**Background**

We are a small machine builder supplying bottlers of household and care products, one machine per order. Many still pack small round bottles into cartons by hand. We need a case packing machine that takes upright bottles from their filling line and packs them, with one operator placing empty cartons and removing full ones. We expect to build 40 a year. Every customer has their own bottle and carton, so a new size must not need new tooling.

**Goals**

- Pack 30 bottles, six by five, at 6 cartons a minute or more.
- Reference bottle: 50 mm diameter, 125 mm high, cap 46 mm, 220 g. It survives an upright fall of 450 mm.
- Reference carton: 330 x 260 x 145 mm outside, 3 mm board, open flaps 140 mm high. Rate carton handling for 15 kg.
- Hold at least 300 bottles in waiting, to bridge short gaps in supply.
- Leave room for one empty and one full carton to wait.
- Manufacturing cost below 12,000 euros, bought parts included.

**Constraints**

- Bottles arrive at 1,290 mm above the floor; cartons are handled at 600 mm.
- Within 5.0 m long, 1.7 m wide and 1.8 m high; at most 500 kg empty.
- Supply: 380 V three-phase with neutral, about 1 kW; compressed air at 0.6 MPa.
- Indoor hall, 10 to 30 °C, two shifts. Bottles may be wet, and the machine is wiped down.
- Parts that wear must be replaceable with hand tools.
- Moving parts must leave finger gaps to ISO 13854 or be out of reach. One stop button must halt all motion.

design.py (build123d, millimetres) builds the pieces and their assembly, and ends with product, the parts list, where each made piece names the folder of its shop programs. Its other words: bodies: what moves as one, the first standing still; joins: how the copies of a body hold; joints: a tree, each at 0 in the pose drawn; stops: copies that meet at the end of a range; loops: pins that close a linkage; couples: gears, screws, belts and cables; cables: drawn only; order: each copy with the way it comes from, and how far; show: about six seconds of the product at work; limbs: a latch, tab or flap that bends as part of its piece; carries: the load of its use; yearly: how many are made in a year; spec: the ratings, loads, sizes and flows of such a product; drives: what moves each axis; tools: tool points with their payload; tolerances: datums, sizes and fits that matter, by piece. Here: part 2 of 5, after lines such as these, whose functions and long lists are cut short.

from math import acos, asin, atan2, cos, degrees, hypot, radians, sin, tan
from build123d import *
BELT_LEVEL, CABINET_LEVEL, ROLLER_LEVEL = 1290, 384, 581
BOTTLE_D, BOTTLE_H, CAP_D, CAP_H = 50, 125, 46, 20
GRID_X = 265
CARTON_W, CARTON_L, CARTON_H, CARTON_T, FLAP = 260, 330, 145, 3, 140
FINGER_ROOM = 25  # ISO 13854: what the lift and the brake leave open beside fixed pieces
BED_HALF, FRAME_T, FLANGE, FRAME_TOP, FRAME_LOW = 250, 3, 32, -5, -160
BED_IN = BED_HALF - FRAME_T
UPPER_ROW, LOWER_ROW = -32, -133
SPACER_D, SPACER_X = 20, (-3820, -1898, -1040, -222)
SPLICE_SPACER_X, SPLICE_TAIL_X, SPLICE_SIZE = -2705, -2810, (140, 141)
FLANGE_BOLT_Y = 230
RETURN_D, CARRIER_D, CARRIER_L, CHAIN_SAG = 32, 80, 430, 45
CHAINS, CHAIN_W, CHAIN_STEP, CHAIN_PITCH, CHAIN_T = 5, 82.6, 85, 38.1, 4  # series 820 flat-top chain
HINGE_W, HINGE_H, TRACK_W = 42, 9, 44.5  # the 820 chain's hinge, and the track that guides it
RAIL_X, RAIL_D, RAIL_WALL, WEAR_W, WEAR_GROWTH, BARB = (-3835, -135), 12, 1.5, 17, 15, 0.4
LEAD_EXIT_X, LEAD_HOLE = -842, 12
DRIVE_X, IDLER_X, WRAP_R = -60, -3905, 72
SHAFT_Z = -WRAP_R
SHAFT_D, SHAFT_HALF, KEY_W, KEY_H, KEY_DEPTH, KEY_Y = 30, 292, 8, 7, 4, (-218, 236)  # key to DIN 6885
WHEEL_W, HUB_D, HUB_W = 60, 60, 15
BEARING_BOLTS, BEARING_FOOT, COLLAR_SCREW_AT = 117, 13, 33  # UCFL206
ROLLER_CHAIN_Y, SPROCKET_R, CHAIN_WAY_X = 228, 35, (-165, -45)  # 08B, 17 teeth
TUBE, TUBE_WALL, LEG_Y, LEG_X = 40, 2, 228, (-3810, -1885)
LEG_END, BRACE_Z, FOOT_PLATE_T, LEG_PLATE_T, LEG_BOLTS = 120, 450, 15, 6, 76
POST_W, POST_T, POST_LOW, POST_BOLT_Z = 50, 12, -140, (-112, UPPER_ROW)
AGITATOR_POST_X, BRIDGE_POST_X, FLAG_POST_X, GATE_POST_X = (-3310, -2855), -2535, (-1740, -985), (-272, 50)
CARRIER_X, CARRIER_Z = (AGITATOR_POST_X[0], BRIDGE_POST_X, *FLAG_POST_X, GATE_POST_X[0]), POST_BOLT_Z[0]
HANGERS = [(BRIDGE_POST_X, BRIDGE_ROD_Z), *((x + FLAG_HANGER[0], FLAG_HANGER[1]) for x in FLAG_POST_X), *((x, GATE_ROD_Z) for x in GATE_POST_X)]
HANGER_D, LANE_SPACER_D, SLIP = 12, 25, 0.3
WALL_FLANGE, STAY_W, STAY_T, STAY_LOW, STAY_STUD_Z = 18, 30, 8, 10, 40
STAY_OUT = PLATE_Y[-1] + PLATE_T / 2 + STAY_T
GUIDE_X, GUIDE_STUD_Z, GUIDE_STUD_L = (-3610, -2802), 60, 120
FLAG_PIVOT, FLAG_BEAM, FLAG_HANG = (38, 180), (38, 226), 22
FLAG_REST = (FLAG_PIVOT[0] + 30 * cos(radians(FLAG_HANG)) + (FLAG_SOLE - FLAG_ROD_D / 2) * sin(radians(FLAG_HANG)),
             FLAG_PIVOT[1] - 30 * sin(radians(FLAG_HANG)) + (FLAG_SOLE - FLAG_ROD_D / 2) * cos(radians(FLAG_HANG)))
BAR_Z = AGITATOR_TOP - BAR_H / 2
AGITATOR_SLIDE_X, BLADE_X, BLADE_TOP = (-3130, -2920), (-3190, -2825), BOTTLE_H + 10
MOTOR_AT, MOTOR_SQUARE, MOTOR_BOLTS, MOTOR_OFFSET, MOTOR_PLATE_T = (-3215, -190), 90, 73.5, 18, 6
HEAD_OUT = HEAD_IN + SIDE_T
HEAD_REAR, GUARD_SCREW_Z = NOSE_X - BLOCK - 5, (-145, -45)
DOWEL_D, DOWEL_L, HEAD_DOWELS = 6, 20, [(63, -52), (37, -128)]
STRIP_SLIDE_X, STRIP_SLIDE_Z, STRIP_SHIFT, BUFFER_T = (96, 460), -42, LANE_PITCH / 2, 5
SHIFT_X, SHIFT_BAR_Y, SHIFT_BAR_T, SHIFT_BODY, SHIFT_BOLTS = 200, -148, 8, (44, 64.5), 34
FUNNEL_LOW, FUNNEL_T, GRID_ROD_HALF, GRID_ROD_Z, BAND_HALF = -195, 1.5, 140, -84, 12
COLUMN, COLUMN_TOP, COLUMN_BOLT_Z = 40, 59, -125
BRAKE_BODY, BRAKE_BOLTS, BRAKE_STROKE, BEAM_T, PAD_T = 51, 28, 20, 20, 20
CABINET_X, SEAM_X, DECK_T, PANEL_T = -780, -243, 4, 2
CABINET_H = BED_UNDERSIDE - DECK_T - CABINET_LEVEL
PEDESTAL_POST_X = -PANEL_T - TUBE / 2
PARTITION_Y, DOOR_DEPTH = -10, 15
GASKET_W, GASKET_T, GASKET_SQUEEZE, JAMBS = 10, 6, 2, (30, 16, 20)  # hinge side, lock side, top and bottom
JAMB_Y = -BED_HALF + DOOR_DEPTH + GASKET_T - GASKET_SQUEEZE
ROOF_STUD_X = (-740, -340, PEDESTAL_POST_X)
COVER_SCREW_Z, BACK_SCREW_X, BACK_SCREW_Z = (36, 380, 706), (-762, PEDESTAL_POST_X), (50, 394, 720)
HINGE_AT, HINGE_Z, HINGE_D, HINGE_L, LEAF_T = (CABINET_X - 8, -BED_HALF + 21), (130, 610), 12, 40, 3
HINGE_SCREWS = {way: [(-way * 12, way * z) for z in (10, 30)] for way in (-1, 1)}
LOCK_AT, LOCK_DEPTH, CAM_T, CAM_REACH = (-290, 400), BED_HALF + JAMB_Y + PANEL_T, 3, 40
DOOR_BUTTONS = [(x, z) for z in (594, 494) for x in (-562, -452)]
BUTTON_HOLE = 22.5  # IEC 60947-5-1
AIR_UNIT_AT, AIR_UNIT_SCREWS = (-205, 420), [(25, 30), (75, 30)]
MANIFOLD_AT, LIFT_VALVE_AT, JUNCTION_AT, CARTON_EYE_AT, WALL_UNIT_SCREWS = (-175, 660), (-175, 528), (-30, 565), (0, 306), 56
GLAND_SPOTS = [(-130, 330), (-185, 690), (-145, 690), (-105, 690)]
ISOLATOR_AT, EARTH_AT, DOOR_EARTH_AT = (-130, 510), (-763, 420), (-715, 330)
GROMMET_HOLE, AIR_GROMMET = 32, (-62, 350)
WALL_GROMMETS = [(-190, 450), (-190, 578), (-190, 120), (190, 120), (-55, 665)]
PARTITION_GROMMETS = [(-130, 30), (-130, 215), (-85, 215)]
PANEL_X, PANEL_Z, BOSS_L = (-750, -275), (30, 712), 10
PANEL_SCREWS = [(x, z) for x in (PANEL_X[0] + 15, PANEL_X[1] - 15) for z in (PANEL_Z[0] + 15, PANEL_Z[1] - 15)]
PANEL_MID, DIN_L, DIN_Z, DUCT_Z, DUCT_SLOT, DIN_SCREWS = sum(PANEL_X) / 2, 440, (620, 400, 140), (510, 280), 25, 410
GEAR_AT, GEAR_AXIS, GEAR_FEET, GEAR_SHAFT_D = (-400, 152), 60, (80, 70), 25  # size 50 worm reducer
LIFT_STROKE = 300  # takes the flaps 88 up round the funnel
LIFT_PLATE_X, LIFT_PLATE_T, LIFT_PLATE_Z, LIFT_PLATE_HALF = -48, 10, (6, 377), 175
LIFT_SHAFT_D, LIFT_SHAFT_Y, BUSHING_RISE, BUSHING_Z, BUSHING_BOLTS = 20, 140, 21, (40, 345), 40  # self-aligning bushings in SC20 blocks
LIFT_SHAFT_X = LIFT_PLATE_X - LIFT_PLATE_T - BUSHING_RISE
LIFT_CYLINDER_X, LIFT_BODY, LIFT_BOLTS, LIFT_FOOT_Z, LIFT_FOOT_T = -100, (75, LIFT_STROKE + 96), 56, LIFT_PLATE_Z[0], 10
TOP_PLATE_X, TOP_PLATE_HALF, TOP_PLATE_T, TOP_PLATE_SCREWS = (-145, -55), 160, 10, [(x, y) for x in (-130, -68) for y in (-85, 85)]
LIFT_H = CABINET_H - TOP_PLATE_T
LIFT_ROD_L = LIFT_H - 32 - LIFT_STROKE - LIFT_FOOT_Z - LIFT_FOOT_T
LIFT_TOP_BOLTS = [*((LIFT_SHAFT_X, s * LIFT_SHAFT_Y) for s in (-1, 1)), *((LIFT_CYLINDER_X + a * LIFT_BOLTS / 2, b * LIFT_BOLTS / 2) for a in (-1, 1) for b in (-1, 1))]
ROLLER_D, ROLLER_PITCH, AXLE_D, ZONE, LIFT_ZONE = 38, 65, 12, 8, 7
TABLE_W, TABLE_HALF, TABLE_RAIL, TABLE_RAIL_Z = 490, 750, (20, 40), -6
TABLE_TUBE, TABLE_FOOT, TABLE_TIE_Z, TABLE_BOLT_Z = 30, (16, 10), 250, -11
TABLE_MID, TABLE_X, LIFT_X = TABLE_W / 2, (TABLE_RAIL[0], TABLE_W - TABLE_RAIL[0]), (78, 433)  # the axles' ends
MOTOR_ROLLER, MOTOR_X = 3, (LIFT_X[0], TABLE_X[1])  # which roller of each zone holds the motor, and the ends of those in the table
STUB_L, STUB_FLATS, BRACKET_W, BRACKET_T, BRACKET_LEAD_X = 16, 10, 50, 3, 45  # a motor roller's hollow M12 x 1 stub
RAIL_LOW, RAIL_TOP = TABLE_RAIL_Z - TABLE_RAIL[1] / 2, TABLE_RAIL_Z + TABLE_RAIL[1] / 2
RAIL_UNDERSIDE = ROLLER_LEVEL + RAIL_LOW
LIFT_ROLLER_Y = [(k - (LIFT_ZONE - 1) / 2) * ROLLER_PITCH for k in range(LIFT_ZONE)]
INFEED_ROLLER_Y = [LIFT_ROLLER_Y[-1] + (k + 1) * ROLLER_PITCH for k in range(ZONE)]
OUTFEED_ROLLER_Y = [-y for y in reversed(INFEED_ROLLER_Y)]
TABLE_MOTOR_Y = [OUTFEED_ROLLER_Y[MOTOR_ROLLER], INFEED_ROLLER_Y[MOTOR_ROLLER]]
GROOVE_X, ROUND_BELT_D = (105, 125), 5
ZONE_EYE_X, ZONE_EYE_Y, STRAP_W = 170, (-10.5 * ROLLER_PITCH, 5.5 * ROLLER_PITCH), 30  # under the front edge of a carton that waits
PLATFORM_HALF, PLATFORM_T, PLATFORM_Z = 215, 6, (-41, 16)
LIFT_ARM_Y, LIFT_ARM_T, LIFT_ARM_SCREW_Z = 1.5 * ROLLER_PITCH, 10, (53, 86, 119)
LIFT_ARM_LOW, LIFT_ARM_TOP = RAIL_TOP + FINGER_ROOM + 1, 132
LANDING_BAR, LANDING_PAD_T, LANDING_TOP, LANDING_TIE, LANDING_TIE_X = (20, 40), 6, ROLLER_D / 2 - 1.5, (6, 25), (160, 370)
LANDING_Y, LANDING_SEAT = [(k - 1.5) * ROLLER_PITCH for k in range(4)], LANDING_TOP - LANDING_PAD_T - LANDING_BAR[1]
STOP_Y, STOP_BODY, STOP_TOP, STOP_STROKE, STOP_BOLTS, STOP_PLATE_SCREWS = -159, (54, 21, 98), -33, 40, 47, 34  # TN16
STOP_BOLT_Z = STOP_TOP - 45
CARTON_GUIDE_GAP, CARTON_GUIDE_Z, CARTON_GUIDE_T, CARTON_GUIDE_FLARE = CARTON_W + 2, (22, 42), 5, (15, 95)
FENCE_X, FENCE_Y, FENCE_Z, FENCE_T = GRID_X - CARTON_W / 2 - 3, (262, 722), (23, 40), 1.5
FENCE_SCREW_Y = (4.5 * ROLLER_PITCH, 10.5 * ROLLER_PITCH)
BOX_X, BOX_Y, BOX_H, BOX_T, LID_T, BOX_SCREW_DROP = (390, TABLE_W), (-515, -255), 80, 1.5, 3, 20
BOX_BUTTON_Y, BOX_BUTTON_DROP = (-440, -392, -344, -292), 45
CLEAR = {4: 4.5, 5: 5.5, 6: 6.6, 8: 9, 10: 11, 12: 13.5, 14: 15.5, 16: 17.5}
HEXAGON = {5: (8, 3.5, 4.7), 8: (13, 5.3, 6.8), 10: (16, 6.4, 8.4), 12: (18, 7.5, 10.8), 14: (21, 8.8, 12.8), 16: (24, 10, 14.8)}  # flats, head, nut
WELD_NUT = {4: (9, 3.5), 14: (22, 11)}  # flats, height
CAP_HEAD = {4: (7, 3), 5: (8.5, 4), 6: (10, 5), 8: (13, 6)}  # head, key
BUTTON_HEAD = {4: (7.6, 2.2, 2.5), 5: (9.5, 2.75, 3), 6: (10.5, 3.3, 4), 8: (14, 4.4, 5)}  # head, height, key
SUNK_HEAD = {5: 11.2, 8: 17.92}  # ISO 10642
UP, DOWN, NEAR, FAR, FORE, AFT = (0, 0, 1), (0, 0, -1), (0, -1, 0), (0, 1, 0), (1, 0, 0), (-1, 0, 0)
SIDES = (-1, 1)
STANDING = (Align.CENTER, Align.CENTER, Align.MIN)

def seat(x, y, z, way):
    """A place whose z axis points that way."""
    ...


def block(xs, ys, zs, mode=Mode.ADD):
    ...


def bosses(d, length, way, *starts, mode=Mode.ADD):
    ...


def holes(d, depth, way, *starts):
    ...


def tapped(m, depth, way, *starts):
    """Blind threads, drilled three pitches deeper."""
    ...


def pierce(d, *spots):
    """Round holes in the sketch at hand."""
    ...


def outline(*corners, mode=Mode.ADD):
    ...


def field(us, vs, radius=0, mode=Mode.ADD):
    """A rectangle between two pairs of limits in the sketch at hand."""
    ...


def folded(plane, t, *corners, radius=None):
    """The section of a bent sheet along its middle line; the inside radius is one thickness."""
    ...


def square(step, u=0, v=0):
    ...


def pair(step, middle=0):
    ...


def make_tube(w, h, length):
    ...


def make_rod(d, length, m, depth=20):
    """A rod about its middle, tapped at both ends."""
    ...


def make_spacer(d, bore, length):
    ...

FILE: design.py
# ======== Pedestal


def make_pedestal_post():
    """Carries the head end of the bed; the screws of both covers go into its walls, the table's into a boss."""
    base = LEG_END + FOOT_PLATE_T
    with BuildPart() as post:
        with BuildSketch():
            RectangleRounded(TUBE, TUBE, 6)
            RectangleRounded(TUBE - 6, TUBE - 6, 3, mode=Mode.SUBTRACT)
        extrude(amount=CABINET_LEVEL + CABINET_H - base)
        holes(5, 3, AFT, *((TUBE / 2, 0, CABINET_LEVEL - base + z) for z in COVER_SCREW_Z))
        holes(5, 3, NEAR, *((0, TUBE / 2, CABINET_LEVEL - base + z) for z in BACK_SCREW_Z))
        holes(16, 3, AFT, (TUBE / 2, 0, ROLLER_LEVEL + TABLE_BOLT_Z - base))
    return post.part


def make_table_boss():
    return make_spacer(16, 6, BOSS_L)


def make_floor_beam():
    """Under the floor's free edge, in the drive chain's plane: it takes the chain's pull of 2,000 N."""
    return make_tube(TUBE, TUBE, PEDESTAL_POST_X - TUBE / 2 - CABINET_X)


def make_cabinet_floor():
    with BuildPart() as floor:
        with BuildSketch():
            field((CABINET_X, -PANEL_T), pair(2 * BED_HALF))
            for s in SIDES:
                field((-PANEL_T - TUBE, 0), (s * (LEG_Y - TUBE / 2), s * BED_HALF), mode=Mode.SUBTRACT)
            pierce(CLEAR[8], *((LIFT_SHAFT_X, s * LIFT_SHAFT_Y) for s in SIDES))
            pierce(30, (LIFT_CYLINDER_X, 0))  # for the bolt of the lift's rod
            with Locations(GEAR_AT):  # the slots tension the drive chain
                with GridLocations(*GEAR_FEET, 2, 2):
                    SlotCenterToCenter(30, CLEAR[8], mode=Mode.SUBTRACT)
        extrude(amount=-DECK_T)
    return floor.part


def make_cabinet_roof():
    with BuildPart() as roof:
        with BuildSketch():
            field((CABINET_X, 0), pair(2 * BED_HALF))
            field((0, HEAD_REAR - 1), pair(2 * (BED_HALF - FLANGE)))  # meets the nose guard
            field(CHAIN_WAY_X, pair(26, ROLLER_CHAIN_Y), 3, Mode.SUBTRACT)
            pierce(6, *TOP_PLATE_SCREWS)
            pierce(8, *((x, s * FLANGE_BOLT_Y) for x in ROOF_STUD_X for s in SIDES))
        extrude(amount=DECK_T)
    return roof.part


def make_cabinet_end():
    mid, near, far = PANEL_T / 2, JAMB_Y + PANEL_T, BED_HALF - PANEL_T
    with BuildPart() as end:
        extrude(folded(Plane.XY, PANEL_T, (30, near + mid), (mid, near + mid), (mid, far - mid), (30, far - mid)), amount=CABINET_H, dir=UP)
        holes(16.5, PANEL_T, FORE, *((0, y, z) for y, z in GLAND_SPOTS))
        holes(BUTTON_HOLE, PANEL_T, FORE, (0, *ISOLATOR_AT))
        holes(CLEAR[4], PANEL_T, FORE, *((0, HINGE_AT[1] + y, level + z) for level in HINGE_Z for y, z in HINGE_SCREWS[-1]))
        holes(CLEAR[5], PANEL_T, NEAR, *((BACK_SCREW_X[0] - CABINET_X, far, z) for z in BACK_SCREW_Z))
    return end.part


def make_cabinet_partition():
    """The near side beside the door, folded on to wall the controls off from the drives."""
    mid = PANEL_T / 2
    with BuildPart() as wall:
        extrude(folded(Plane.XY, PANEL_T, (-PANEL_T, -BED_HALF + mid), (SEAM_X + mid, -BED_HALF + mid), (SEAM_X + mid, PARTITION_Y - mid), (CABINET_X + PANEL_T, PARTITION_Y - mid)), amount=CABINET_H, dir=UP)
        holes(CLEAR[5], PANEL_T, FAR, *((AIR_UNIT_AT[0] + x, -BED_HALF, AIR_UNIT_AT[1] + z) for x, z in AIR_UNIT_SCREWS))
        holes(GROMMET_HOLE, PANEL_T, FAR, (AIR_GROMMET[0], -BED_HALF, AIR_GROMMET[1]))
        holes(GROMMET_HOLE, PANEL_T, FORE, *((SEAM_X, y, z) for y, z in PARTITION_GROMMETS))
    return wall.part


def make_door_frame():
    """Carries the gasket; the lock's cam turns behind it."""
    hinge_side, lock_side, rail = JAMBS
    with BuildPart() as frame:
        with BuildSketch(Plane.XZ):
            field((CABINET_X, SEAM_X), (0, CABINET_H))
            field((CABINET_X + hinge_side, SEAM_X - lock_side), (rail, CABINET_H - rail), 5, Mode.SUBTRACT)
        extrude(amount=-PANEL_T)
    return frame.part


def make_back_cover():
    with BuildPart() as cover:
        with BuildSketch(Plane.XZ):
            field((CABINET_X + 2 * PANEL_T, -PANEL_T), (1, CABINET_H - 1), 2)
            pierce(CLEAR[5], *((x, z) for x in BACK_SCREW_X for z in BACK_SCREW_Z))
            with Locations((-630, 120)):  # air for the belt motor
                with GridLocations(0, 20, 1, 7):
                    SlotOverall(160, 7, mode=Mode.SUBTRACT)
        extrude(amount=PANEL_T)
    return cover.part


def make_front_cover():
    """Carries the valves; the lift's arms come out through its slots, which leave a finger's room above and below them."""
    low = ROLLER_LEVEL - CABINET_LEVEL
    with BuildPart() as cover:
        with BuildSketch(Plane.YZ):
            field(pair(2 * BED_HALF), (-DECK_T, CABINET_H - 1), 2)
            for s in SIDES:
                field(pair(LIFT_ARM_T + 4, s * LIFT_ARM_Y), (low + RAIL_TOP, low + LIFT_ARM_TOP + LIFT_STROKE + FINGER_ROOM), 2, Mode.SUBTRACT)
            pierce(CLEAR[5], *((s * LEG_Y, z) for s in SIDES for z in COVER_SCREW_Z))
            pierce(CLEAR[6], *((s * LEG_Y, low + TABLE_BOLT_Z) for s in SIDES))
            pierce(CLEAR[4], *((u, z) for y, z in (MANIFOLD_AT, LIFT_VALVE_AT, JUNCTION_AT) for u in pair(WALL_UNIT_SCREWS, y)))
            pierce(12.5, CARTON_EYE_AT)
            pierce(GROMMET_HOLE, *WALL_GROMMETS)
        extrude(amount=-PANEL_T)
    return cover.part


def make_tray(length, width, height, t):
    """A pan about the middle of its underside, with four walls that meet at the corners."""
    u, v, mid = length / 2 - t / 2, width / 2 - t / 2, t / 2
    with BuildPart() as tray:
        extrude(folded(Plane.XZ, t, (-u, height), (-u, mid), (u, mid), (u, height)), amount=width / 2 - 2 * t, both=True)
        extrude(folded(Plane.YZ, t, (-v, height), (-v, mid), (v, mid), (v, height)), amount=length / 2 - 2 * t, both=True)
        for s in SIDES:
            block(pair(t, s * u), pair(width - 2 * t - 0.5), (3 * t, height))
            block(pair(length - 2 * t - 0.5), pair(t, s * v), (3 * t, height))
    return tray.part


DOOR_W, DOOR_X, DOOR_Z = SEAM_X - 3 - CABINET_X, (SEAM_X - 3 + CABINET_X) / 2, CABINET_H / 2


def make_door():
    with BuildPart() as door:
        add(make_tray(DOOR_W, CABINET_H - 6, DOOR_DEPTH, PANEL_T))  # its corners are welded shut
        holes(BUTTON_HOLE, PANEL_T, UP, *((x - DOOR_X, DOOR_Z - z, 0) for x, z in (*DOOR_BUTTONS, LOCK_AT)))
        holes(CLEAR[4], PANEL_T, FORE, *((-DOOR_W / 2, DOOR_Z - level - z, BED_HALF + HINGE_AT[1] + y) for level in HINGE_Z for y, z in HINGE_SCREWS[1]))
    return door.part


def make_mounting_plate():
    with BuildPart() as plate:
        with BuildSketch(Plane.XZ):
            field(PANEL_X, PANEL_Z, 3)
            pierce(CLEAR[5], *PANEL_SCREWS)
            pierce(4, *((x, z) for x in pair(DIN_SCREWS, PANEL_MID) for z in DIN_Z + DUCT_Z))
        extrude(amount=-PANEL_T)
    return plate.part


def make_weld_boss():
    """Gives a screw its thread on the cabinet's thin walls."""
    return make_spacer(16, 5, BOSS_L)


# ======== Carton lift


def make_lift_shaft():
    return make_rod(LIFT_SHAFT_D, LIFT_H, 8)


def make_lift_top_plate():
    """Cylinder and shafts hang from it. It is screwed to the roof from below, so that the whole lift comes out at the back."""
    with BuildPart() as plate:
        with BuildSketch():
            field(TOP_PLATE_X, pair(2 * TOP_PLATE_HALF), 5)
            pierce(CLEAR[6], *TOP_PLATE_SCREWS)
        extrude(amount=-TOP_PLATE_T)
        with Locations(*LIFT_TOP_BOLTS):
            CounterSinkHole(CLEAR[8] / 2, SUNK_HEAD[8] / 2, counter_sink_angle=90)
    return plate.part


def make_lift_plate():
    with BuildPart() as plate:
        with BuildSketch(Plane.YZ):
            field(pair(2 * LIFT_PLATE_HALF), LIFT_PLATE_Z, 5)
            pierce(CLEAR[6], *(p for s in SIDES for z in BUSHING_Z for p in square(BUSHING_BOLTS, s * LIFT_SHAFT_Y, z)))
            pierce(CLEAR[6], *((s * LIFT_ARM_Y, ROLLER_LEVEL - CABINET_LEVEL + z) for s in SIDES for z in LIFT_ARM_SCREW_Z))
        extrude(amount=-LIFT_PLATE_T)
    return plate.part


def make_lift_foot():
    with BuildPart() as foot:
        with BuildSketch() as shape:
            root = LIFT_PLATE_X - LIFT_PLATE_T - LIFT_CYLINDER_X
            outline((root, -50), (root, 50), (-24, 20), (-24, -20))
            fillet(shape.vertices().group_by(Axis.X)[0], 8)
            pierce(CLEAR[12], (0, 0))
        extrude(amount=LIFT_FOOT_T)
    return foot.part


def make_lift_arm():
    """Steps over the table's rear rail with a finger's room, then runs under the rollers; its two noses carry the carton guides."""
    (rear, front), (low, over), (chin, brow) = LIFT_X, PLATFORM_Z, CARTON_GUIDE_Z
    nose, horn = pair(CARTON_GUIDE_GAP + 2 * CARTON_GUIDE_T, GRID_X)
    drop, throat, shoulder, keel = TABLE_X[0] + FINGER_ROOM + 1, GROOVE_X[0] - ROUND_BELT_D, 50, low - 35
    with BuildPart() as arm:
        with BuildSketch(Plane.XZ) as shape:
            outline((LIFT_PLATE_X, LIFT_ARM_LOW), (drop, LIFT_ARM_LOW), (drop, keel), (200, keel), (front, low - 6), (front, over), (horn + 19, brow), (horn, brow), (horn, LANDING_SEAT),
                    (throat, LANDING_SEAT), (throat, chin), (nose, chin), (nose, brow), (throat, brow + 20), (shoulder, LIFT_ARM_TOP), (LIFT_PLATE_X, LIFT_ARM_TOP))
            fillet(shape.vertices().filter_by(lambda v: v.X in (drop, shoulder) or v.X == throat and v.Y != chin), 8)
            field((rear - PLATFORM_T - 1.5, rear), (low, over + SLIP), mode=Mode.SUBTRACT)  # the rear side is threaded through
        extrude(amount=LIFT_ARM_T / 2, both=True)
        tapped(6, 14, FORE, *((LIFT_PLATE_X, 0, z) for z in LIFT_ARM_SCREW_Z))
        tapped(5, 13, AFT, (nose, 0, (chin + brow) / 2))
        tapped(5, 13, FORE, (horn, 0, (chin + brow) / 2))
    return arm.part


def make_carton_guide():
    """One of a pair whose flared ends take a carton 16 off the line, and bring it within 1 of the pockets."""
    back, run = CARTON_GUIDE_FLARE
    mid, height = -CARTON_GUIDE_T / 2, CARTON_GUIDE_Z[1] - CARTON_GUIDE_Z[0]
    with BuildPart() as guide:
        extrude(folded(Plane.XY, CARTON_GUIDE_T, (mid, -CARTON_L / 2), (mid, PLATFORM_HALF - run), (mid - back, PLATFORM_HALF)), amount=height / 2, both=True)
        with Locations(*(seat(0, s * LIFT_ARM_Y, 0, FORE) for s in SIDES)):
            CounterSinkHole(CLEAR[5] / 2, SUNK_HEAD[5] / 2, counter_sink_angle=90)
    return guide.part


def motor_seat(xs, top):
    """An open slot that holds a motor roller's stub by its flats."""
    block(xs, pair(STUB_FLATS + 0.2), (-AXLE_D / 2, top), Mode.SUBTRACT)


def make_platform_side(motor_side):
    with BuildPart() as side:
        with BuildSketch(Plane.YZ):
            field(pair(2 * PLATFORM_HALF), PLATFORM_Z, 4)
            pierce(CLEAR[8], *((y, 0) for k, y in enumerate(LIFT_ROLLER_Y) if not motor_side or k != MOTOR_ROLLER))
        extrude(amount=PLATFORM_T / 2, both=True)
        if motor_side:
            motor_seat(pair(PLATFORM_T), PLATFORM_Z[1])
    return side.part


def make_rear_platform_side():
    return make_platform_side(True)


def make_front_platform_side():
    return make_platform_side(False)


def make_landing_bar():
    """Fills a gap between two rollers, so that the pack's blow goes into the arms and not through the carton's floor."""
    return make_tube(*LANDING_BAR, CARTON_W)


def make_landing_pad():
    with BuildPart() as pad:
        with BuildSketch():
            RectangleRounded(CARTON_W, LANDING_BAR[0], 2)
        extrude(amount=LANDING_PAD_T)
    return pad.part


def make_landing_tie():
    with BuildPart() as tie:
        block(pair(LANDING_TIE[0]), pair(2 * LIFT_ARM_Y - LIFT_ARM_T), (-LANDING_TIE[1], 0))
    return tie.part


def make_stop_carrier():
    rear, front = (x - GRID_X for x in LIFT_X)
    under = -ROLLER_D / 2 - 4
    with BuildPart() as carrier:
        with BuildSketch(Plane.XZ):
            outline((rear, under), (rear, PLATFORM_Z[0]), (-45, STOP_BOLT_Z - 15), (45, STOP_BOLT_Z - 15), (front, PLATFORM_Z[0]), (front, under))
            pierce(4, *((x, STOP_BOLT_Z) for x in pair(STOP_BOLTS)))
        extrude(amount=-PLATFORM_T)
    return carrier.part


def make_stop_blade():
    """An angle whose upright leg rises in front of the carton."""
    back = -CARTON_L / 2 - STOP_Y - 0.5 - 3
    with BuildPart() as blade:
        with BuildSketch(Plane.YZ):
            field((back, back + 3), (0, 50))
            field((back, back + 18), (0, 3))
        extrude(amount=80, both=True)
        holes(CLEAR[4], 3, UP, *((x, 0, 0) for x in pair(STOP_PLATE_SCREWS)))
    return blade.part


# ======== Roller table


def make_table_rail(inward):
    """The screws seat on the wall next to what they hold, and go in through the other."""
    w, h = TABLE_RAIL
    rollers = [y for y in OUTFEED_ROLLER_Y + INFEED_ROLLER_Y if inward < 0 or y not in TABLE_MOTOR_Y]
    with BuildPart() as rail:
        with BuildSketch(Plane.XZ):
            RectangleRounded(w, h, 2 * TUBE_WALL)
            RectangleRounded(w - 2 * TUBE_WALL, h - 2 * TUBE_WALL, TUBE_WALL, mode=Mode.SUBTRACT)
        extrude(amount=TABLE_HALF, both=True)
        for d, way in ((CLEAR[8], inward), (CAP_HEAD[8][0] + 1, -inward)):
            holes(d, w, (way, 0, 0), *((0, y, -TABLE_RAIL_Z) for y in rollers))
        if inward > 0:
            for d, way in ((CLEAR[5], AFT), (CAP_HEAD[5][0] + 1.5, FORE)):
                holes(d, w, way, *((0, y, 0) for y in FENCE_SCREW_Y))
            for d, way in ((CLEAR[6], AFT), (CAP_HEAD[6][0] + 1, FORE)):
                holes(d, w, way, *((0, s * LEG_Y, TABLE_BOLT_Z - TABLE_RAIL_Z) for s in SIDES))
    return rail.part


def make_rear_table_rail():
    return make_table_rail(1)


def make_front_table_rail():
    return make_table_rail(-1)


def make_motor_bracket():
    """Welded under the rear rail; it holds a motor roller's stub, and leaves room for the lead behind it."""
    x, z = MOTOR_X[0] - BRACKET_T / 2, RAIL_LOW - BRACKET_T / 2
    with BuildPart() as bracket:
        extrude(folded(Plane.XZ, BRACKET_T, (0, z), (x, z), (x, RAIL_TOP)), amount=BRACKET_W / 2, both=True)
        motor_seat(pair(BRACKET_T, x), RAIL_TOP)
        holes(LEAD_HOLE, BRACKET_T, DOWN, (BRACKET_LEAD_X, 0, RAIL_LOW))
    return bracket.part


def make_sensor_strap():
    with BuildPart() as strap:
        block((0, ZONE_EYE_X + 20), pair(STRAP_W), (-BRACKET_T, 0))
        holes(12.5, BRACKET_T, DOWN, (ZONE_EYE_X, 0, 0))
    return strap.part


def make_infeed_fence():
    """An empty carton is set down against it; it also covers the infeed's round belts."""
    (hem, top), mid = FENCE_Z, FENCE_T / 2
    with BuildPart() as fence:
        extrude(folded(Plane.XZ.offset(-FENCE_Y[0]), FENCE_T, (-mid, TABLE_RAIL_Z - 10), (-mid, top - mid), (FENCE_X - mid, top - mid), (FENCE_X - mid, hem)), amount=FENCE_Y[1] - FENCE_Y[0], dir=FAR)
        holes(CLEAR[5], FENCE_T, AFT, *((0, y, TABLE_RAIL_Z) for y in FENCE_SCREW_Y))
    return fence.part


def make_table_leg():
    return make_tube(TABLE_TUBE, TABLE_TUBE, RAIL_UNDERSIDE - sum(TABLE_FOOT))


def make_table_tie():
    return make_tube(TABLE_TUBE, TABLE_TUBE, TABLE_W - 2 * TABLE_TUBE)


def make_table_foot_plate():
    with BuildPart() as plate:
        with BuildSketch():
            RectangleRounded(TABLE_TUBE, TABLE_TUBE, 2 * TUBE_WALL)
        extrude(amount=TABLE_FOOT[1])
        Hole(10 / 2)
    return plate.part


BOX_W, BOX_L, BOX_AT = BOX_X[1] - BOX_X[0], BOX_Y[1] - BOX_Y[0], (sum(BOX_X) / 2, sum(BOX_Y) / 2)


def make_button_box():
    with BuildPart() as box:
        add(make_tray(BOX_W, BOX_L, BOX_H, BOX_T))
        holes(BUTTON_HOLE, BOX_T, AFT, *((BOX_W / 2, y - BOX_AT[1], BOX_H - BOX_BUTTON_DROP) for y in BOX_BUTTON_Y))
        holes(CLEAR[5], BOX_L, FAR, (0, -BOX_L / 2, BOX_H - BOX_SCREW_DROP))
        holes(16.5, BOX_T, FORE, (-BOX_W / 2, 80, BOX_H - BOX_BUTTON_DROP))  # for the cable gland
    return box.part


def make_button_box_lid():
    v, mid = BOX_L / 2 - BOX_T - LID_T / 2, -LID_T / 2
    with BuildPart() as lid:
        extrude(folded(Plane.YZ, LID_T, (-v, -BOX_SCREW_DROP - 8), (-v, mid), (v, mid), (v, -BOX_SCREW_DROP - 8)), amount=BOX_W / 2 - BOX_T - 0.5, both=True)
        holes(5, BOX_L, FAR, (0, -BOX_L / 2, -BOX_SCREW_DROP))
    return lid.part


# ======== Standard parts


def shank(m, length):
    bosses(m, length - 0.6, DOWN, (0, 0, 0))
    with Locations(seat(0, 0, 0.6 - length, DOWN)):
        Cone(m / 2, m / 2 - 0.6, 0.6, align=STANDING)


def hexagon(flats, z):
    with BuildSketch(Plane.XY.offset(z)) as shape:
        RegularPolygon(flats / 2, 6, major_radius=False)
    return shape.sketch


def make_hex_bolt(m, length):
    with BuildPart() as bolt:
        extrude(hexagon(HEXAGON[m][0], 0), amount=HEXAGON[m][1])
        shank(m, length)
    return bolt.part


def make_cap_screw(m, length):
    with BuildPart() as screw:
        bosses(CAP_HEAD[m][0], m, UP, (0, 0, 0))
        shank(m, length)
        extrude(hexagon(CAP_HEAD[m][1], m), amount=-0.55 * m, mode=Mode.SUBTRACT)
    return screw.part


def make_button_screw(m, length):
    d, h, key = BUTTON_HEAD[m]
    with BuildPart() as screw:
        with BuildSketch(Plane.XZ):
            outline((0, 0), (d / 2, 0), (d / 2, 0.15 * h), (0.45 * d, 0.4 * h), (0.22 * d + 0.3, h), (0, h))
        revolve(axis=Axis.Z)
        shank(m, length)
        extrude(hexagon(key, h), amount=-0.6 * h, mode=Mode.SUBTRACT)
    return screw.part


def make_countersunk_screw(m, length):
    with BuildPart() as screw:
        shank(m, length)
        with Locations(seat(0, 0, 0, DOWN)):
            Cone(1.12 * m, m / 2, 0.62 * m, align=STANDING)
        extrude(hexagon(0.6 * m, 0), amount=-0.4 * m, mode=Mode.SUBTRACT)
    return screw.part


def make_stud(m, length, key=0):
    with BuildPart() as stud:
        shank(m, length)
        if key:
            extrude(hexagon(key, 0), amount=-0.6 * m, mode=Mode.SUBTRACT)
    return stud.part


def make_clinch_stud(m, length):
    with BuildPart() as stud:
        bosses(m, length, UP, (0, 0, 0))
        chamfer(stud.edges().sort_by(Axis.Z)[-1], 0.6)
    return stud.part


def make_nut(m, height=None):
    with BuildPart() as nut:
        extrude(hexagon(HEXAGON[m][0], 0), amount=height or HEXAGON[m][2])
        Hole(m / 2)
    return nut.part


def make_weld_nut(m):
    """DIN 929."""
    flats, height = WELD_NUT[m]
    with BuildPart() as nut:
        extrude(hexagon(flats, 0), amount=height)
        Hole(m / 2)
    return nut.part


def make_dowel():
    with BuildPart() as dowel:
        Cylinder(DOWEL_D / 2, DOWEL_L, align=STANDING)
        chamfer(dowel.edges().filter_by(GeomType.CIRCLE), 0.6)
    return dowel.part


def make_ring(bore, d, width):
    with BuildPart() as ring:
        Cylinder(d / 2, width, align=STANDING)
        Hole(bore / 2)
    return ring.part


def make_race(bore, d, width):
    with BuildPart() as race:
        add(make_ring(bore, d, width))
        chamfer(race.edges().filter_by(GeomType.CIRCLE), 0.3)
    return race.part


def make_key(length):
    with BuildPart() as key:
        with BuildSketch():
            SlotOverall(length, KEY_W, rotation=90)
        extrude(amount=KEY_H)
    return key.part


def make_levelling_foot(m, pad_d, pad_h, height):
    with BuildPart() as foot:
        with BuildSketch(Plane.XZ):
            outline((0, 0), (pad_d / 2, 0), (pad_d / 2, pad_h / 3), (m * 0.75, pad_h), (m / 2, pad_h), (m / 2, height), (0, height))
        revolve(axis=Axis.Z)
    return foot.part


def make_gland():
    with BuildPart() as gland:
        extrude(hexagon(19, 0), amount=3.5)
        bosses(15.2, 25, UP, (0, 0, 0))
        bosses(21.2, 14, UP, (0, 0, 5.5))
        bosses(16, 8, DOWN, (0, 0, 0))
        Hole(5)
    return gland.part


def make_grommet(hole, wall):
    with BuildPart() as grommet:
        Cylinder(hole / 2, wall, align=STANDING)
        bosses(hole + 3, 1.5, UP, (0, 0, wall))
        bosses(1.1 * hole, 1.5, DOWN, (0, 0, 0))
        Hole(hole / 2 - 2)
    return grommet.part


def make_tie_mount():
    with BuildPart() as mount:
        block(pair(25), pair(25), (0, 2))
        block(pair(12), pair(12), (2, 5))
        block(pair(5), pair(12), (2, 4), Mode.SUBTRACT)
    return mount.part


# ======== Bought drive parts


def straight_run(first, second):
    """Where the return run leaves one wheel and meets the next. Each is (x, z, radius); the radius is negative where the chain lies on top."""
    (x0, z0, r0), (x1, z1, r1) = first, second
    angle = atan2(z1 - z0, x1 - x0) + acos((r0 - r1) / hypot(x1 - x0, z1 - z0))
    return [(x + r * cos(angle), z + r * sin(angle)) for x, z, r in (first, second)]


def sagging_run(first, second):
    """The same for two carriers at one height, with the lowest point between."""
    (x0, z, r), x1 = first, second[0]
    lean = 2 * atan2(2 * CHAIN_SAG, x0 - x1)
    return [(x0 + r * sin(lean), z - r * cos(lean)), ((x0 + x1) / 2, z - r - CHAIN_SAG), (x1 - r * sin(lean), z - r * cos(lean))]

def make_flat_top_chain():
    """The closed loop about the drive shaft's axis; the return run hangs over the carriers, and so keeps its own tension."""
    span = IDLER_X - DRIVE_X
    carriers = [(x - DRIVE_X, CARRIER_Z - SHAFT_Z, -CARRIER_D / 2) for x in reversed(CARRIER_X)]
    last = (SPACER_X[0] - DRIVE_X, LOWER_ROW - SHAFT_Z, -RETURN_D / 2)
    runs = [straight_run((0, 0, WRAP_R), carriers[0]), *map(sagging_run, carriers, carriers[1:]), straight_run(carriers[-1], last), straight_run(last, (span, 0, WRAP_R))]
    with BuildPart() as chain:  # its links are drawn as one band
        with BuildSketch(Plane.XZ) as outside:
            with BuildLine():
                Line((span, WRAP_R), (0, WRAP_R))
                ThreePointArc((0, WRAP_R), (WRAP_R, 0), runs[0][0])
                for run in runs:
                    ThreePointArc(*run) if len(run) == 3 else Line(*run)
                for before, after, (x, z, r) in zip(runs, runs[1:], (*carriers, last)):
                    RadiusArc(before[-1], after[0], r)
                ThreePointArc(runs[-1][-1], (span - WRAP_R, 0), (span, WRAP_R))
            make_face()
        extrude(amount=CHAIN_W / 2, both=True)
        under_plates = offset(outside.sketch, -CHAIN_T, mode=Mode.PRIVATE)
        for s in SIDES:
            extrude(Pos(Y=s * HINGE_W / 2) * under_plates, amount=CHAIN_W, dir=(0, s, 0), mode=Mode.SUBTRACT)
        extrude(offset(outside.sketch, -CHAIN_T - HINGE_H, mode=Mode.PRIVATE), amount=CHAIN_W, both=True, mode=Mode.SUBTRACT)
        with Locations((span / 2, 0, WRAP_R)):
            with GridLocations(CHAIN_PITCH, 0, int(-span / CHAIN_PITCH), 1):
                Box(2, CHAIN_W, 3, mode=Mode.SUBTRACT)
    return chain.part


def make_chain_carrier():
    """A plastic roller along x."""
    with BuildPart() as roller:
        with BuildSketch():
            field(pair(CARRIER_L), (AXLE_D / 2, CARRIER_D / 2))
            field(pair(CARRIER_L - 40), (0, CARRIER_D / 2 - 4), mode=Mode.SUBTRACT)
        revolve(axis=Axis.X)
    return roller.part


def make_chain_carrier_axle():
    with BuildPart() as rod:
        add(make_roller_axle((-BED_IN, BED_IN)))
        for s in SIDES:
            bosses(AXLE_D + 4, BED_IN - CARRIER_L / 2 - 18, (s, 0, 0), (s * (CARRIER_L / 2 + 0.5), 0, 0))
    return rod.part


def keyed_bore(d, hub_r, screw_y):
    """Bore along y with a DIN 6885 keyway at the top, and the set screw's hole over the key."""
    holes(d, 100, FAR, (0, -50, 0))
    block(pair(KEY_W), pair(100), (0, d / 2 + KEY_H - KEY_DEPTH + 0.3), Mode.SUBTRACT)
    holes(6, hub_r, UP, (0, screw_y, 0))


def make_belt_sprocket():
    root = WRAP_R - CHAIN_T - HINGE_H
    with BuildPart() as sprocket:
        with BuildSketch(Plane.XZ):
            Circle(root)
            with PolarLocations(root, 21):
                Circle(4.5, mode=Mode.SUBTRACT)
        extrude(amount=HINGE_W / 2 + 1, both=True)
        for s in SIDES:
            bosses(2 * (WRAP_R - CHAIN_T), (WHEEL_W - HINGE_W) / 2 - 1, (0, -s, 0), (0, s * WHEEL_W / 2, 0))
        bosses(HUB_D, HUB_W, NEAR, (0, -WHEEL_W / 2, 0))
        keyed_bore(SHAFT_D, HUB_D / 2, -(WHEEL_W + HUB_W) / 2)
    return sprocket.part


def make_chain_sprocket(bore):
    with BuildPart() as sprocket:
        with BuildSketch(Plane.XZ):
            Circle(SPROCKET_R)
            with PolarLocations(SPROCKET_R, 17):
                Circle(4.3, mode=Mode.SUBTRACT)
        extrude(amount=3.6, both=True)
        bosses(50, 24, NEAR, (0, 0, 0))
        keyed_bore(bore, 25, -16)
    return sprocket.part


CHAIN_RUN = (GEAR_AT[0] - DRIVE_X, CABINET_LEVEL + GEAR_AXIS - BELT_LEVEL - SHAFT_Z)


def make_roller_chain():
    with BuildPart() as chain:  # 150 links, drawn as one band
        for r, half, mode in ((SPROCKET_R + 6, 6, Mode.ADD), (SPROCKET_R - 6, 6, Mode.SUBTRACT), (SPROCKET_R, 3.9, Mode.SUBTRACT)):
            with BuildSketch(Plane.XZ):
                SlotCenterPoint((CHAIN_RUN[0] / 2, CHAIN_RUN[1] / 2), (0, 0), 2 * r)
            extrude(amount=half, both=True, mode=mode)
    return chain.part


def make_flange_bearing():
    with BuildPart() as housing:
        with BuildSketch():
            ear, waist = BEARING_BOLTS / 2, degrees(asin((40 - 15.5) / (BEARING_BOLTS / 2)))
            u, v = sin(radians(waist)), cos(radians(waist))
            outline((-ear - 15.5 * u, -15.5 * v), (-40 * u, -40 * v), (40 * u, -40 * v), (ear + 15.5 * u, -15.5 * v), (ear + 15.5 * u, 15.5 * v), (40 * u, 40 * v), (-40 * u, 40 * v), (-ear - 15.5 * u, 15.5 * v))
            Circle(40)
            with Locations((-ear, 0), (ear, 0)):
                Circle(15.5)
            pierce(16, (-ear, 0), (ear, 0))
        extrude(amount=BEARING_FOOT)
        Cylinder(38, 31, align=STANDING)
        fillet(housing.edges().sort_by(Axis.Z)[-1], 5)
        holes(58, 4, DOWN, (0, 0, 31))
        Hole(22.5)
    return housing.part


def make_flange_bearing_inner_ring():
    with BuildPart() as ring:
        add(make_ring(SHAFT_D, 45, 38))
        holes(6, 30, FORE, (0, 0, COLLAR_SCREW_AT))
        holes(6, 30, FAR, (0, 0, COLLAR_SCREW_AT))
    return ring.part


def make_belt_gearmotor():
    """Worm reducer about its output axis, with the frame 80 motor above and behind it."""
    worm = 50
    with BuildPart() as unit:
        block(pair(120), pair(85), (-GEAR_AXIS, 84))
        fillet(unit.edges().filter_by(Axis.Y), 8)
        bosses(70, 92, FAR, (0, -46, 0))
        bosses(120, 22, AFT, (-58, 0, worm))
        bosses(156, 250, AFT, (-80, 0, worm))
        chamfer(unit.edges().sort_by(Axis.X)[0], 12)
        block((-190, -100), pair(90), (worm + 60, worm + 125))
        holes(GEAR_SHAFT_D, 92, FAR, (0, -46, 0))
        holes(8, 16, UP, *((a * GEAR_FEET[0] / 2, b * GEAR_FEET[1] / 2, -GEAR_AXIS) for a in SIDES for b in SIDES))
    return unit.part


GEAR_KEY_Y, GEAR_KEY_L = ROLLER_CHAIN_Y - 10, 36


def make_belt_gearmotor_shaft():
    with BuildPart() as shaft:
        bosses(GEAR_SHAFT_D, ROLLER_CHAIN_Y + 12 - GEAR_AT[1] + 46, FAR, (0, -46, 0))
        with Locations((0, GEAR_KEY_Y - GEAR_AT[1], GEAR_SHAFT_D / 2 - KEY_DEPTH)):
            add(make_key(GEAR_KEY_L), mode=Mode.SUBTRACT)
    return shaft.part


def make_agitator_gearmotor():
    with BuildPart() as unit:
        block(pair(MOTOR_SQUARE), pair(MOTOR_SQUARE), (-72, 0))
        fillet(unit.edges().filter_by(Axis.Z), 6)
        bosses(MOTOR_SQUARE - 2, 175, DOWN, (0, 0, 0))
        chamfer(unit.edges().sort_by(Axis.Z)[0], 5)
        bosses(34, 4, UP, (-MOTOR_OFFSET, 0, 0))
        holes(12, 34, DOWN, (-MOTOR_OFFSET, 0, 4))
        holes(6, 16, DOWN, *((x, y, 0) for x, y in square(MOTOR_BOLTS)))
    return unit.part


def make_agitator_gearmotor_shaft():
    with BuildPart() as shaft:
        bosses(12, 56, UP, (0, 0, -30))
        block((5, 6), pair(12), (6, 26), Mode.SUBTRACT)
    return shaft.part


def make_roller(ends):
    """Along x about the middle of its axle's ends, with two grooves for round belts."""
    axle = ends[1] - ends[0]
    with BuildPart() as roller:
        with BuildSketch():
            field(pair(axle - 10), (AXLE_D / 2, ROLLER_D / 2))
            field(pair(axle - 50), (0, ROLLER_D / 2 - 7), mode=Mode.SUBTRACT)
            with Locations(*((x - sum(ends) / 2, ROLLER_D / 2) for x in GROOVE_X)):
                SlotOverall(2 * ROUND_BELT_D, ROUND_BELT_D + 0.4, rotation=90, mode=Mode.SUBTRACT)
        revolve(axis=Axis.X)
    return roller.part


def make_roller_axle(ends):
    axle = ends[1] - ends[0]
    with BuildPart() as rod:
        bosses(AXLE_D, axle, FORE, (-axle / 2, 0, 0))
        for s in SIDES:
            holes(8, 16, (-s, 0, 0), (s * axle / 2, 0, 0))
    return rod.part


def make_motor_axle(ends):
    """The fixed axle with the motor and gearing that it carries inside the tube. The lead leaves through the stub at the rear, which has two flats."""
    half = (ends[1] - ends[0]) / 2
    with BuildPart() as rod:
        bosses(AXLE_D, 2 * half + STUB_L, AFT, (half, 0, 0))
        bosses(AXLE_D + 6, 4, FORE, (-half, 0, 0))
        bosses(23, 260, FORE, (30 - half, 0, 0))
        for s in SIDES:
            block((-half - STUB_L, -half), (s * STUB_FLATS / 2, s * AXLE_D), pair(AXLE_D), Mode.SUBTRACT)
        holes(6, STUB_L + 30, FORE, (-half - STUB_L, 0, 0))
        holes(8, 16, AFT, (half, 0, 0))
    return rod.part


def make_round_belt():
    with BuildPart() as belt:
        r = (ROLLER_D - ROUND_BELT_D) / 2
        for s in SIDES:
            with BuildSketch(Plane.XZ.offset(-s * ROLLER_PITCH / 2)):
                with Locations((0, s * r)):
                    Circle(ROUND_BELT_D / 2)
            revolve(axis=Axis((0, s * ROLLER_PITCH / 2, 0), AFT), revolution_arc=180)
        bosses(ROUND_BELT_D, ROLLER_PITCH, FAR, *((0, -ROLLER_PITCH / 2, s * r) for s in SIDES))
    return belt.part


def make_ball_bushing():
    """Pillow block about its upright bore; the foot looks toward +x."""
    with BuildPart() as unit:
        block((-20, BUSHING_RISE), pair(34), pair(50))
        block((-14, BUSHING_RISE), pair(54), pair(50))
        Hole(LIFT_SHAFT_D / 2 + 0.01)
        holes(6, 14, AFT, *((BUSHING_RISE, y, z) for y, z in square(BUSHING_BOLTS)))
    return unit.part


# ======== Bought air parts


def make_compact_cylinder(side, length, bore, rod, stroke, bolts, m):
    """Stands on its rear face; the rod leaves at the top."""
    with BuildPart() as body:
        block(pair(side), pair(side), (0, length))
        fillet(body.edges().filter_by(Axis.Z), 3)
        holes(bore, stroke + 10, UP, (0, 0, 10))
        holes(rod, length, UP, (0, 0, 10))
        holes(CLEAR[m], length, UP, *((x, y, 0) for x, y in square(bolts)))
        bosses(11, 12, NEAR, *((0, -side / 2, z) for z in (9, length - 9)))  # push-in flow controls
    return body.part


def make_piston_rod(bore, rod, length, m):
    with BuildPart() as piston:
        bosses(bore, 10, UP, (0, 0, 0))
        bosses(rod, length, UP, (0, 0, 0))
        holes(m, 14, DOWN, (0, 0, length))
    return piston.part


def make_lift_cylinder():
    """Hangs by its rear cover."""
    side, length = LIFT_BODY
    with BuildPart() as body:
        for z in (0, 32 - length):
            block(pair(side), pair(side), (z - 32, z))
        fillet(body.edges().filter_by(Axis.Z), 6)
        bosses(68, length, DOWN, (0, 0, 0))
        bosses(8, length, DOWN, *((x, y, 0) for x, y in square(LIFT_BOLTS)))
        bosses(38, length + 15, DOWN, (0, 0, 0))
        bosses(16, 18, AFT, *((-side / 2, 0, z) for z in (-16, 16 - length)))  # a breather above, a push-in flow control below
        holes(63, LIFT_STROKE + 32, DOWN, (0, 0, -32))
        holes(20, length, DOWN, (0, 0, -32))
        holes(8, 16, DOWN, *((x, y, 0) for x, y in square(LIFT_BOLTS)))
    return body.part


def make_lift_piston_rod():
    """About its end, which is tapped M12."""
    with BuildPart() as rod:
        bosses(20, LIFT_ROD_L, UP, (0, 0, 0))
        bosses(63, 32, DOWN, (0, 0, LIFT_ROD_L))
        holes(12, 20, UP, (0, 0, 0))
    return rod.part


def make_stop_cylinder():
    """Twin-rod cylinder about the top face of its end plate."""
    w, t, h = STOP_BODY
    with BuildPart() as body:
        block(pair(w), pair(t), (-10 - h, -10))
        holes(8, h - 5, DOWN, *((x, 0, -10) for x in pair(24)))
        holes(16, STOP_STROKE + 8, UP, *((x, 0, -5 - h) for x in pair(24)))
        holes(CLEAR[4], t, FAR, *((x, -t / 2, STOP_BOLT_Z - STOP_TOP) for x in pair(STOP_BOLTS)))
    return body.part


def make_stop_cylinder_slide():
    w, t, h = STOP_BODY
    with BuildPart() as slide:
        block(pair(w - 1), pair(t - 3), (-8, 0))
        bosses(8, h + 5, DOWN, *((x, 0, 0) for x in pair(24)))
        bosses(16, 8, UP, *((x, 0, -5 - h) for x in pair(24)))
        holes(4, 8, DOWN, *((x, 0, 0) for x in pair(STOP_PLATE_SCREWS)))
    return slide.part


def make_air_unit():
    """Filter regulator, lubricator and dump valve on their bracket; the wall lies on y = 0."""
    with BuildPart() as unit:
        block((-20, 85), (-3, 0), (-10, 40))
        block((-22, 110), (-52, -3), (-18, 18))
        bosses(36, 90, DOWN, (0, -30, 0), (50, -30, 0))
        bosses(16, 32, UP, (50, -30, 0))
        bosses(14, 16, AFT, (-22, -30, 0))
        bosses(14, 24, DOWN, (-31, -30, 2))  # push-in elbow for the supply hose
        holes(26, 12, DOWN, (0, -30, 18))
        holes(9.7, 9, FAR, (0, -52, -5))  # G1/8 for the gauge
        holes(CLEAR[5], 3, NEAR, *((x, 0, z) for x, z in AIR_UNIT_SCREWS))
    return unit.part


def make_air_knob():
    with BuildPart() as knob:
        bosses(26, 10, DOWN, (0, 0, 0))
        Cylinder(15, 20, align=STANDING)
        bosses(38, 55, UP, (0, 0, 20))
        fillet(knob.edges().sort_by(Axis.Z)[-1], 4)
    return knob.part


def make_gauge():
    with BuildPart() as gauge:
        bosses(9.7, 15, UP, (0, 0, -7))  # G1/8
        bosses(44, 18, UP, (0, 0, 8))
        holes(38, 1.5, DOWN, (0, 0, 26))
    return gauge.part


def make_wall_unit(w, h, bodies):
    """A base on z = 0 with two screw holes; bodies: (across, up, depth) of what stands on it."""
    with BuildPart() as unit:
        block(pair(w), pair(h), (0, 8))
        for us, vs, depth in bodies:
            block(us, vs, (8, depth))
        holes(CLEAR[4], 60, UP, *((x, 0, 0) for x in pair(WALL_UNIT_SCREWS)))
        holes(8.5, 60, UP, *((x, 0, 8) for x in pair(WALL_UNIT_SCREWS)))
    return unit.part


def make_valve_manifold():
    return make_wall_unit(80, 100, [((-38, 38), pair(20, v), 42) for v in (-37, -15, 15, 37)])


def make_lift_valve():
    return make_wall_unit(94, 36, [((-46, 18), pair(34), 40), ((20, 46), pair(26), 32)])


def make_junction_box():
    return make_wall_unit(72, 70, [(pair(72), pair(70), 19)])


# ======== Bought controls


def make_sensor(length, reach):
    """M12 x 1 barrel that looks toward -z."""
    with BuildPart() as sensor:
        bosses(12, length, UP, (0, 0, -reach))
        bosses(9, 8, UP, (0, 0, length - reach))
    return sensor.part


def make_reflector():
    with BuildPart() as reflector:
        Cylinder(17, 7, align=STANDING)
        bosses(12, 11, DOWN, (0, 0, 0))
    return reflector.part


def make_button(d, height):
    """A 22 mm operator on its panel face; a mushroom if it is wider than the bezel."""
    with BuildPart() as button:
        bosses(22, 14, DOWN, (0, 0, 0))
        bosses(30, 9, UP, (0, 0, 0))
        bosses(20, height - 1, UP, (0, 0, 0))
        bosses(d, 12, DOWN, (0, 0, height))
        fillet(button.edges().sort_by(Axis.Z)[-1], d / 10)
    return button.part


def make_door_button():
    with BuildPart() as button:
        add(make_button(24, 18))
        block(pair(40), (-19, 34), (0, 1.5))
    return button.part


def make_contact_block(w, depth):
    with BuildPart() as unit:
        Cylinder(14.5, 12, align=STANDING)
        block(pair(w), pair(w), (12, depth))
        holes(22, 14, UP, (0, 0, 0))
    return unit.part


def make_din_rail():
    """EN 60715, 35 x 7.5."""
    with BuildPart() as rail:
        with BuildSketch(Plane.YZ):
            field(pair(27), (0, 7.5))
            field(pair(35), (6.5, 7.5))
            field(pair(25), (1, 7.5), mode=Mode.SUBTRACT)
        extrude(amount=DIN_L / 2, both=True)
        holes(CLEAR[4], 1, UP, *((x, 0, 0) for x in pair(DIN_SCREWS)))
    return rail.part


def make_din_device(w, h, depth):
    """A stepped case whose catches snap behind the rail's lips."""
    with BuildPart() as device:
        block(pair(w), pair(h), (4, 0.7 * depth))
        block(pair(w), pair(0.55 * h), (4, depth))
        block(pair(w), pair(35 - 2 * BARB), (4, 7.5), Mode.SUBTRACT)
        block(pair(w), pair(35), (6.5, 7.5), Mode.SUBTRACT)
    return device.part


def make_earth_lug():
    with BuildPart() as lug:
        Cylinder(5, 1, align=STANDING)
        block(pair(6), (-20, 0), (0, 1))
        bosses(6, 10, NEAR, (0, -10, 3))
        holes(5.3, 1, UP, (0, 0, 0))
    return lug.part


def make_duct():
    with BuildPart() as duct:
        block(pair(DIN_L), pair(40), (0, 40))
        block(pair(DIN_L), pair(36), (2, 40), Mode.SUBTRACT)
        with Locations((0, 0, 25)):
            with GridLocations(DUCT_SLOT, 0, 17, 1):
                Box(10, 40, 30, mode=Mode.SUBTRACT)
        holes(CLEAR[4], 2, UP, *((x, 0, 0) for x in pair(DIN_SCREWS)))
    return duct.part


def make_hinge_half(pin):
    """Flag hinge: the half with the pin lies below, on the cabinet."""
    way, face = -1 if pin else 1, CABINET_X - HINGE_AT[0]
    with BuildPart() as half:
        bosses(HINGE_D, HINGE_L, (0, 0, way), (0, 0, 0))
        block((face - LEAF_T, face), (0, -way * 18), (0, way * HINGE_L))
        holes(CLEAR[4], LEAF_T, AFT, *((face, y, z) for y, z in HINGE_SCREWS[way]))
        bosses(7, 25, UP, (0, 0, 0), mode=Mode.ADD if pin else Mode.SUBTRACT)
    return half.part


def make_lock_body():
    with BuildPart() as body:
        with BuildSketch():
            field(pair(28), (-65, 60), 6)
        extrude(amount=6)
        bosses(22, LOCK_DEPTH - 1, DOWN, (0, 0, 0))
        Hole(6)
    return body.part


def make_lock_handle():
    with BuildPart() as handle:
        bosses(12, LOCK_DEPTH + 6, DOWN, (0, 0, 6))
        block(pair(8), pair(8), (-LOCK_DEPTH - CAM_T, -LOCK_DEPTH))
        bosses(20, 10, UP, (0, 0, 6))
        with BuildSketch(Plane.XY.offset(12)):
            field(pair(14), (-15, 55), 5)
        extrude(amount=8)
        holes(5, 12, UP, (0, 0, -LOCK_DEPTH - CAM_T))
    return handle.part


def make_lock_cam():
    with BuildPart() as cam:
        with BuildSketch(Plane.YZ.offset(-11)):
            outline((-6, 0), (6, 0), (10, 1.5), (10, CAM_T), (-10, CAM_T), (-10, 1.5))  # the ramps draw the door in
        extrude(amount=CAM_REACH + 11)
        block(pair(8.2), pair(8.2), (0, CAM_T), Mode.SUBTRACT)  # the lock's 8 square
    return cam.part


def make_door_gasket():
    with BuildPart() as gasket:
        with BuildSketch(Plane.XZ):
            for inset, mode in ((0, Mode.ADD), (GASKET_W, Mode.SUBTRACT)):
                field((CABINET_X + inset, SEAM_X - 1 - inset), (0.5 + inset, CABINET_H - 0.5 - inset), mode=mode)
        extrude(amount=GASKET_T)
    return gasket.part


# ======== What the machine works on


def make_bottles(count):
    """A file of bottles that touch, about its middle."""
    r, cap, neck = BOTTLE_D / 2, CAP_D / 2, BOTTLE_H - CAP_H
    with BuildPart() as bottle:
        with BuildSketch(Plane.XZ):
            outline((0, 0), (r, 0), (r, neck), (cap, neck), (cap, BOTTLE_H), (0, BOTTLE_H))
        revolve(axis=Axis.Z)
    with BuildPart() as file:
        block(pair((count - 1) * BOTTLE_D), pair(4), (10, neck - 15))
        with GridLocations(BOTTLE_D, 0, count, 1):
            add(bottle.part.rotate(Axis.Z, 90))
    return file.part


def make_carton(near, far, rear, front):
    """An open carton; the numbers are how far each flap leans out."""
    with BuildPart() as carton:
        block(pair(CARTON_W), pair(CARTON_L), (0, CARTON_H))
        block(pair(CARTON_W - 2 * CARTON_T), pair(CARTON_L - 2 * CARTON_T), (CARTON_T, CARTON_H), Mode.SUBTRACT)
        for turn, lean, out, along in ((0, front, CARTON_W, CARTON_L), (90, far, CARTON_L, CARTON_W), (180, rear, CARTON_W, CARTON_L), (270, near, CARTON_L, CARTON_W)):
            with Locations(Rot(Z=turn) * Pos(out / 2 - CARTON_T / 2, 0, CARTON_H - CARTON_T / 2) * Rot(Y=lean)):
                Box(CARTON_T - 0.2, along - 4 * CARTON_T, FLAP, align=STANDING)
    return carton.part


# ======== Where each copy stands


def bed(x, y, z, way=UP):
    return seat(x, y, BELT_LEVEL + z, way)


def cabinet(x, y, z, way=UP):
    return seat(x, y, CABINET_LEVEL + z, way)


def table(x, y, z, way=UP):
    return seat(x, y, ROLLER_LEVEL + z, way)


def both(y, spots, way=1):
    """On both sides of the bed, y from its middle, looking outward (1) or inward (-1)."""
    return [bed(x, s * y, z, (0, s * way, 0)) for s in SIDES for x, z in spots]


def across(ys, spots):
    """Round pieces threaded on the rods at those spots."""
    return [bed(x, y, z, FAR) for x, z in spots for y in ys]


HALF_TURN = Rot(Z=180)
POST_OUT, POST_Y = BED_HALF + POST_T, BED_HALF + POST_T / 2
UPPER_SPACERS = sorted((x, UPPER_ROW) for x in (*SPACER_X, SPLICE_SPACER_X, AGITATOR_POST_X[0]))
LOWER_SPACERS = sorted((x, LOWER_ROW) for x in (*SPACER_X, SPLICE_SPACER_X))
POST_BOLTS = [(x, z) for x in (*AGITATOR_POST_X, BRIDGE_POST_X, *FLAG_POST_X, GATE_POST_X[0]) for z in POST_BOLT_Z]
TAPPED_BEHIND = UPPER_SPACERS + [(x, CARRIER_Z) for x in CARRIER_X]  # where a post's bolt goes into a spacer or an axle
STAY_Y, STAY_STUDS = STAY_OUT - STAY_T / 2, [(x, STAY_STUD_Z) for x, z in HANGERS]
LEG_BOLT_SPOTS = [(x, s * FLANGE_BOLT_Y) for leg in LEG_X for s in SIDES for x in pair(LEG_BOLTS, leg)]
LEGS = [(x, s * LEG_Y) for x in (*LEG_X, PEDESTAL_POST_X) for s in SIDES]
FLAG_PIVOTS, FLAG_RESTS, FLAG_BEAMS = ([(x + u, z) for x in FLAG_POST_X] for u, z in (FLAG_PIVOT, FLAG_REST, FLAG_BEAM))
GRID_RODS = [(x, GRID_ROD_Z) for x in pair(2 * GRID_ROD_HALF, GRID_X)]
STRIP_SLIDES, AGITATOR_SLIDES = [(x, STRIP_SLIDE_Z) for x in STRIP_SLIDE_X], [(x, BAR_Z) for x in AGITATOR_SLIDE_X]
SLEEVES = [(x, 0, z) for x, z in AGITATOR_SLIDES] + [(x, STRIP_SHIFT / 2, z) for x, z in STRIP_SLIDES]
GUIDE_STUDS = [(x, GUIDE_STUD_Z) for x in AGITATOR_POST_X]
BEARING_SPOTS = [(x, SHAFT_Z) for x in pair(BEARING_BOLTS, DRIVE_X)]
KEY_SEAT, GEAR_KEY_SEAT, SET_SCREW_L = SHAFT_D / 2 - KEY_DEPTH, GEAR_SHAFT_D / 2 - KEY_DEPTH, 12
SHIFT_REAR, SHIFT_PISTON = -HEAD_OUT - SHIFT_BODY[1], 38.5
BRAKE_PISTON = COLUMN_TOP + 10 + BRAKE_STROKE
TABLE_LEGS = [(x, y) for y in pair(2 * TABLE_HALF - TABLE_TUBE) for x in pair(TABLE_W - TABLE_TUBE, TABLE_MID)]
ZONES = {"outfeed": OUTFEED_ROLLER_Y, "lift": LIFT_ROLLER_Y, "infeed": INFEED_ROLLER_Y}
TABLE_IDLER_Y = [y for y in OUTFEED_ROLLER_Y + INFEED_ROLLER_Y if y not in TABLE_MOTOR_Y]
LIFT_IDLER_Y = [y for k, y in enumerate(LIFT_ROLLER_Y) if k != MOTOR_ROLLER]
LIFT_MID, MOTOR_MID, GUIDE_LEVEL = sum(LIFT_X) / 2, sum(MOTOR_X) / 2, sum(CARTON_GUIDE_Z) / 2
DOOR_BOSS_TOP = -BED_HALF + PANEL_T + BOSS_L
GEAR_BOLTS = [(GEAR_AT[0] + a * GEAR_FEET[0] / 2, GEAR_AT[1] + b * GEAR_FEET[1] / 2) for a in SIDES for b in SIDES]
BOX_BUTTON_Z = RAIL_UNDERSIDE - BOX_BUTTON_DROP
BOX_GLAND = (BOX_X[0], BOX_AT[1] + 80, BOX_BUTTON_Z)
# Rail-mounted gear: its row, then the duct slot over which each copy stands
DIN_GEAR = {"Breaker": (0, [-6.5]), "Contactor": (0, [-4, -2]), "Safety relay": (0, [0]), "Agitator relay": (0, [2]), "Power supply": (0, [4.5]), "Run capacitor": (0, [7]),
            "Controller": (1, [-4]), "Fuse block": (1, [0]), "Roller card": (1, [2, 4, 6]), "Inverter": (2, [-5.5]), "Terminal row": (2, [3])}
DIN_SIZE = {"Breaker": (54, 85, 75), "Contactor": (45, 77, 90), "Safety relay": (23, 100, 115), "Agitator relay": (18, 85, 70), "Power supply": (86, 125, 129), "Run capacitor": (30, 70, 60),
            "Controller": (130, 90, 80), "Fuse block": (60, 80, 65), "Roller card": (35, 110, 65), "Inverter": (72, 142, 135), "Terminal row": (200, 50, 48)}
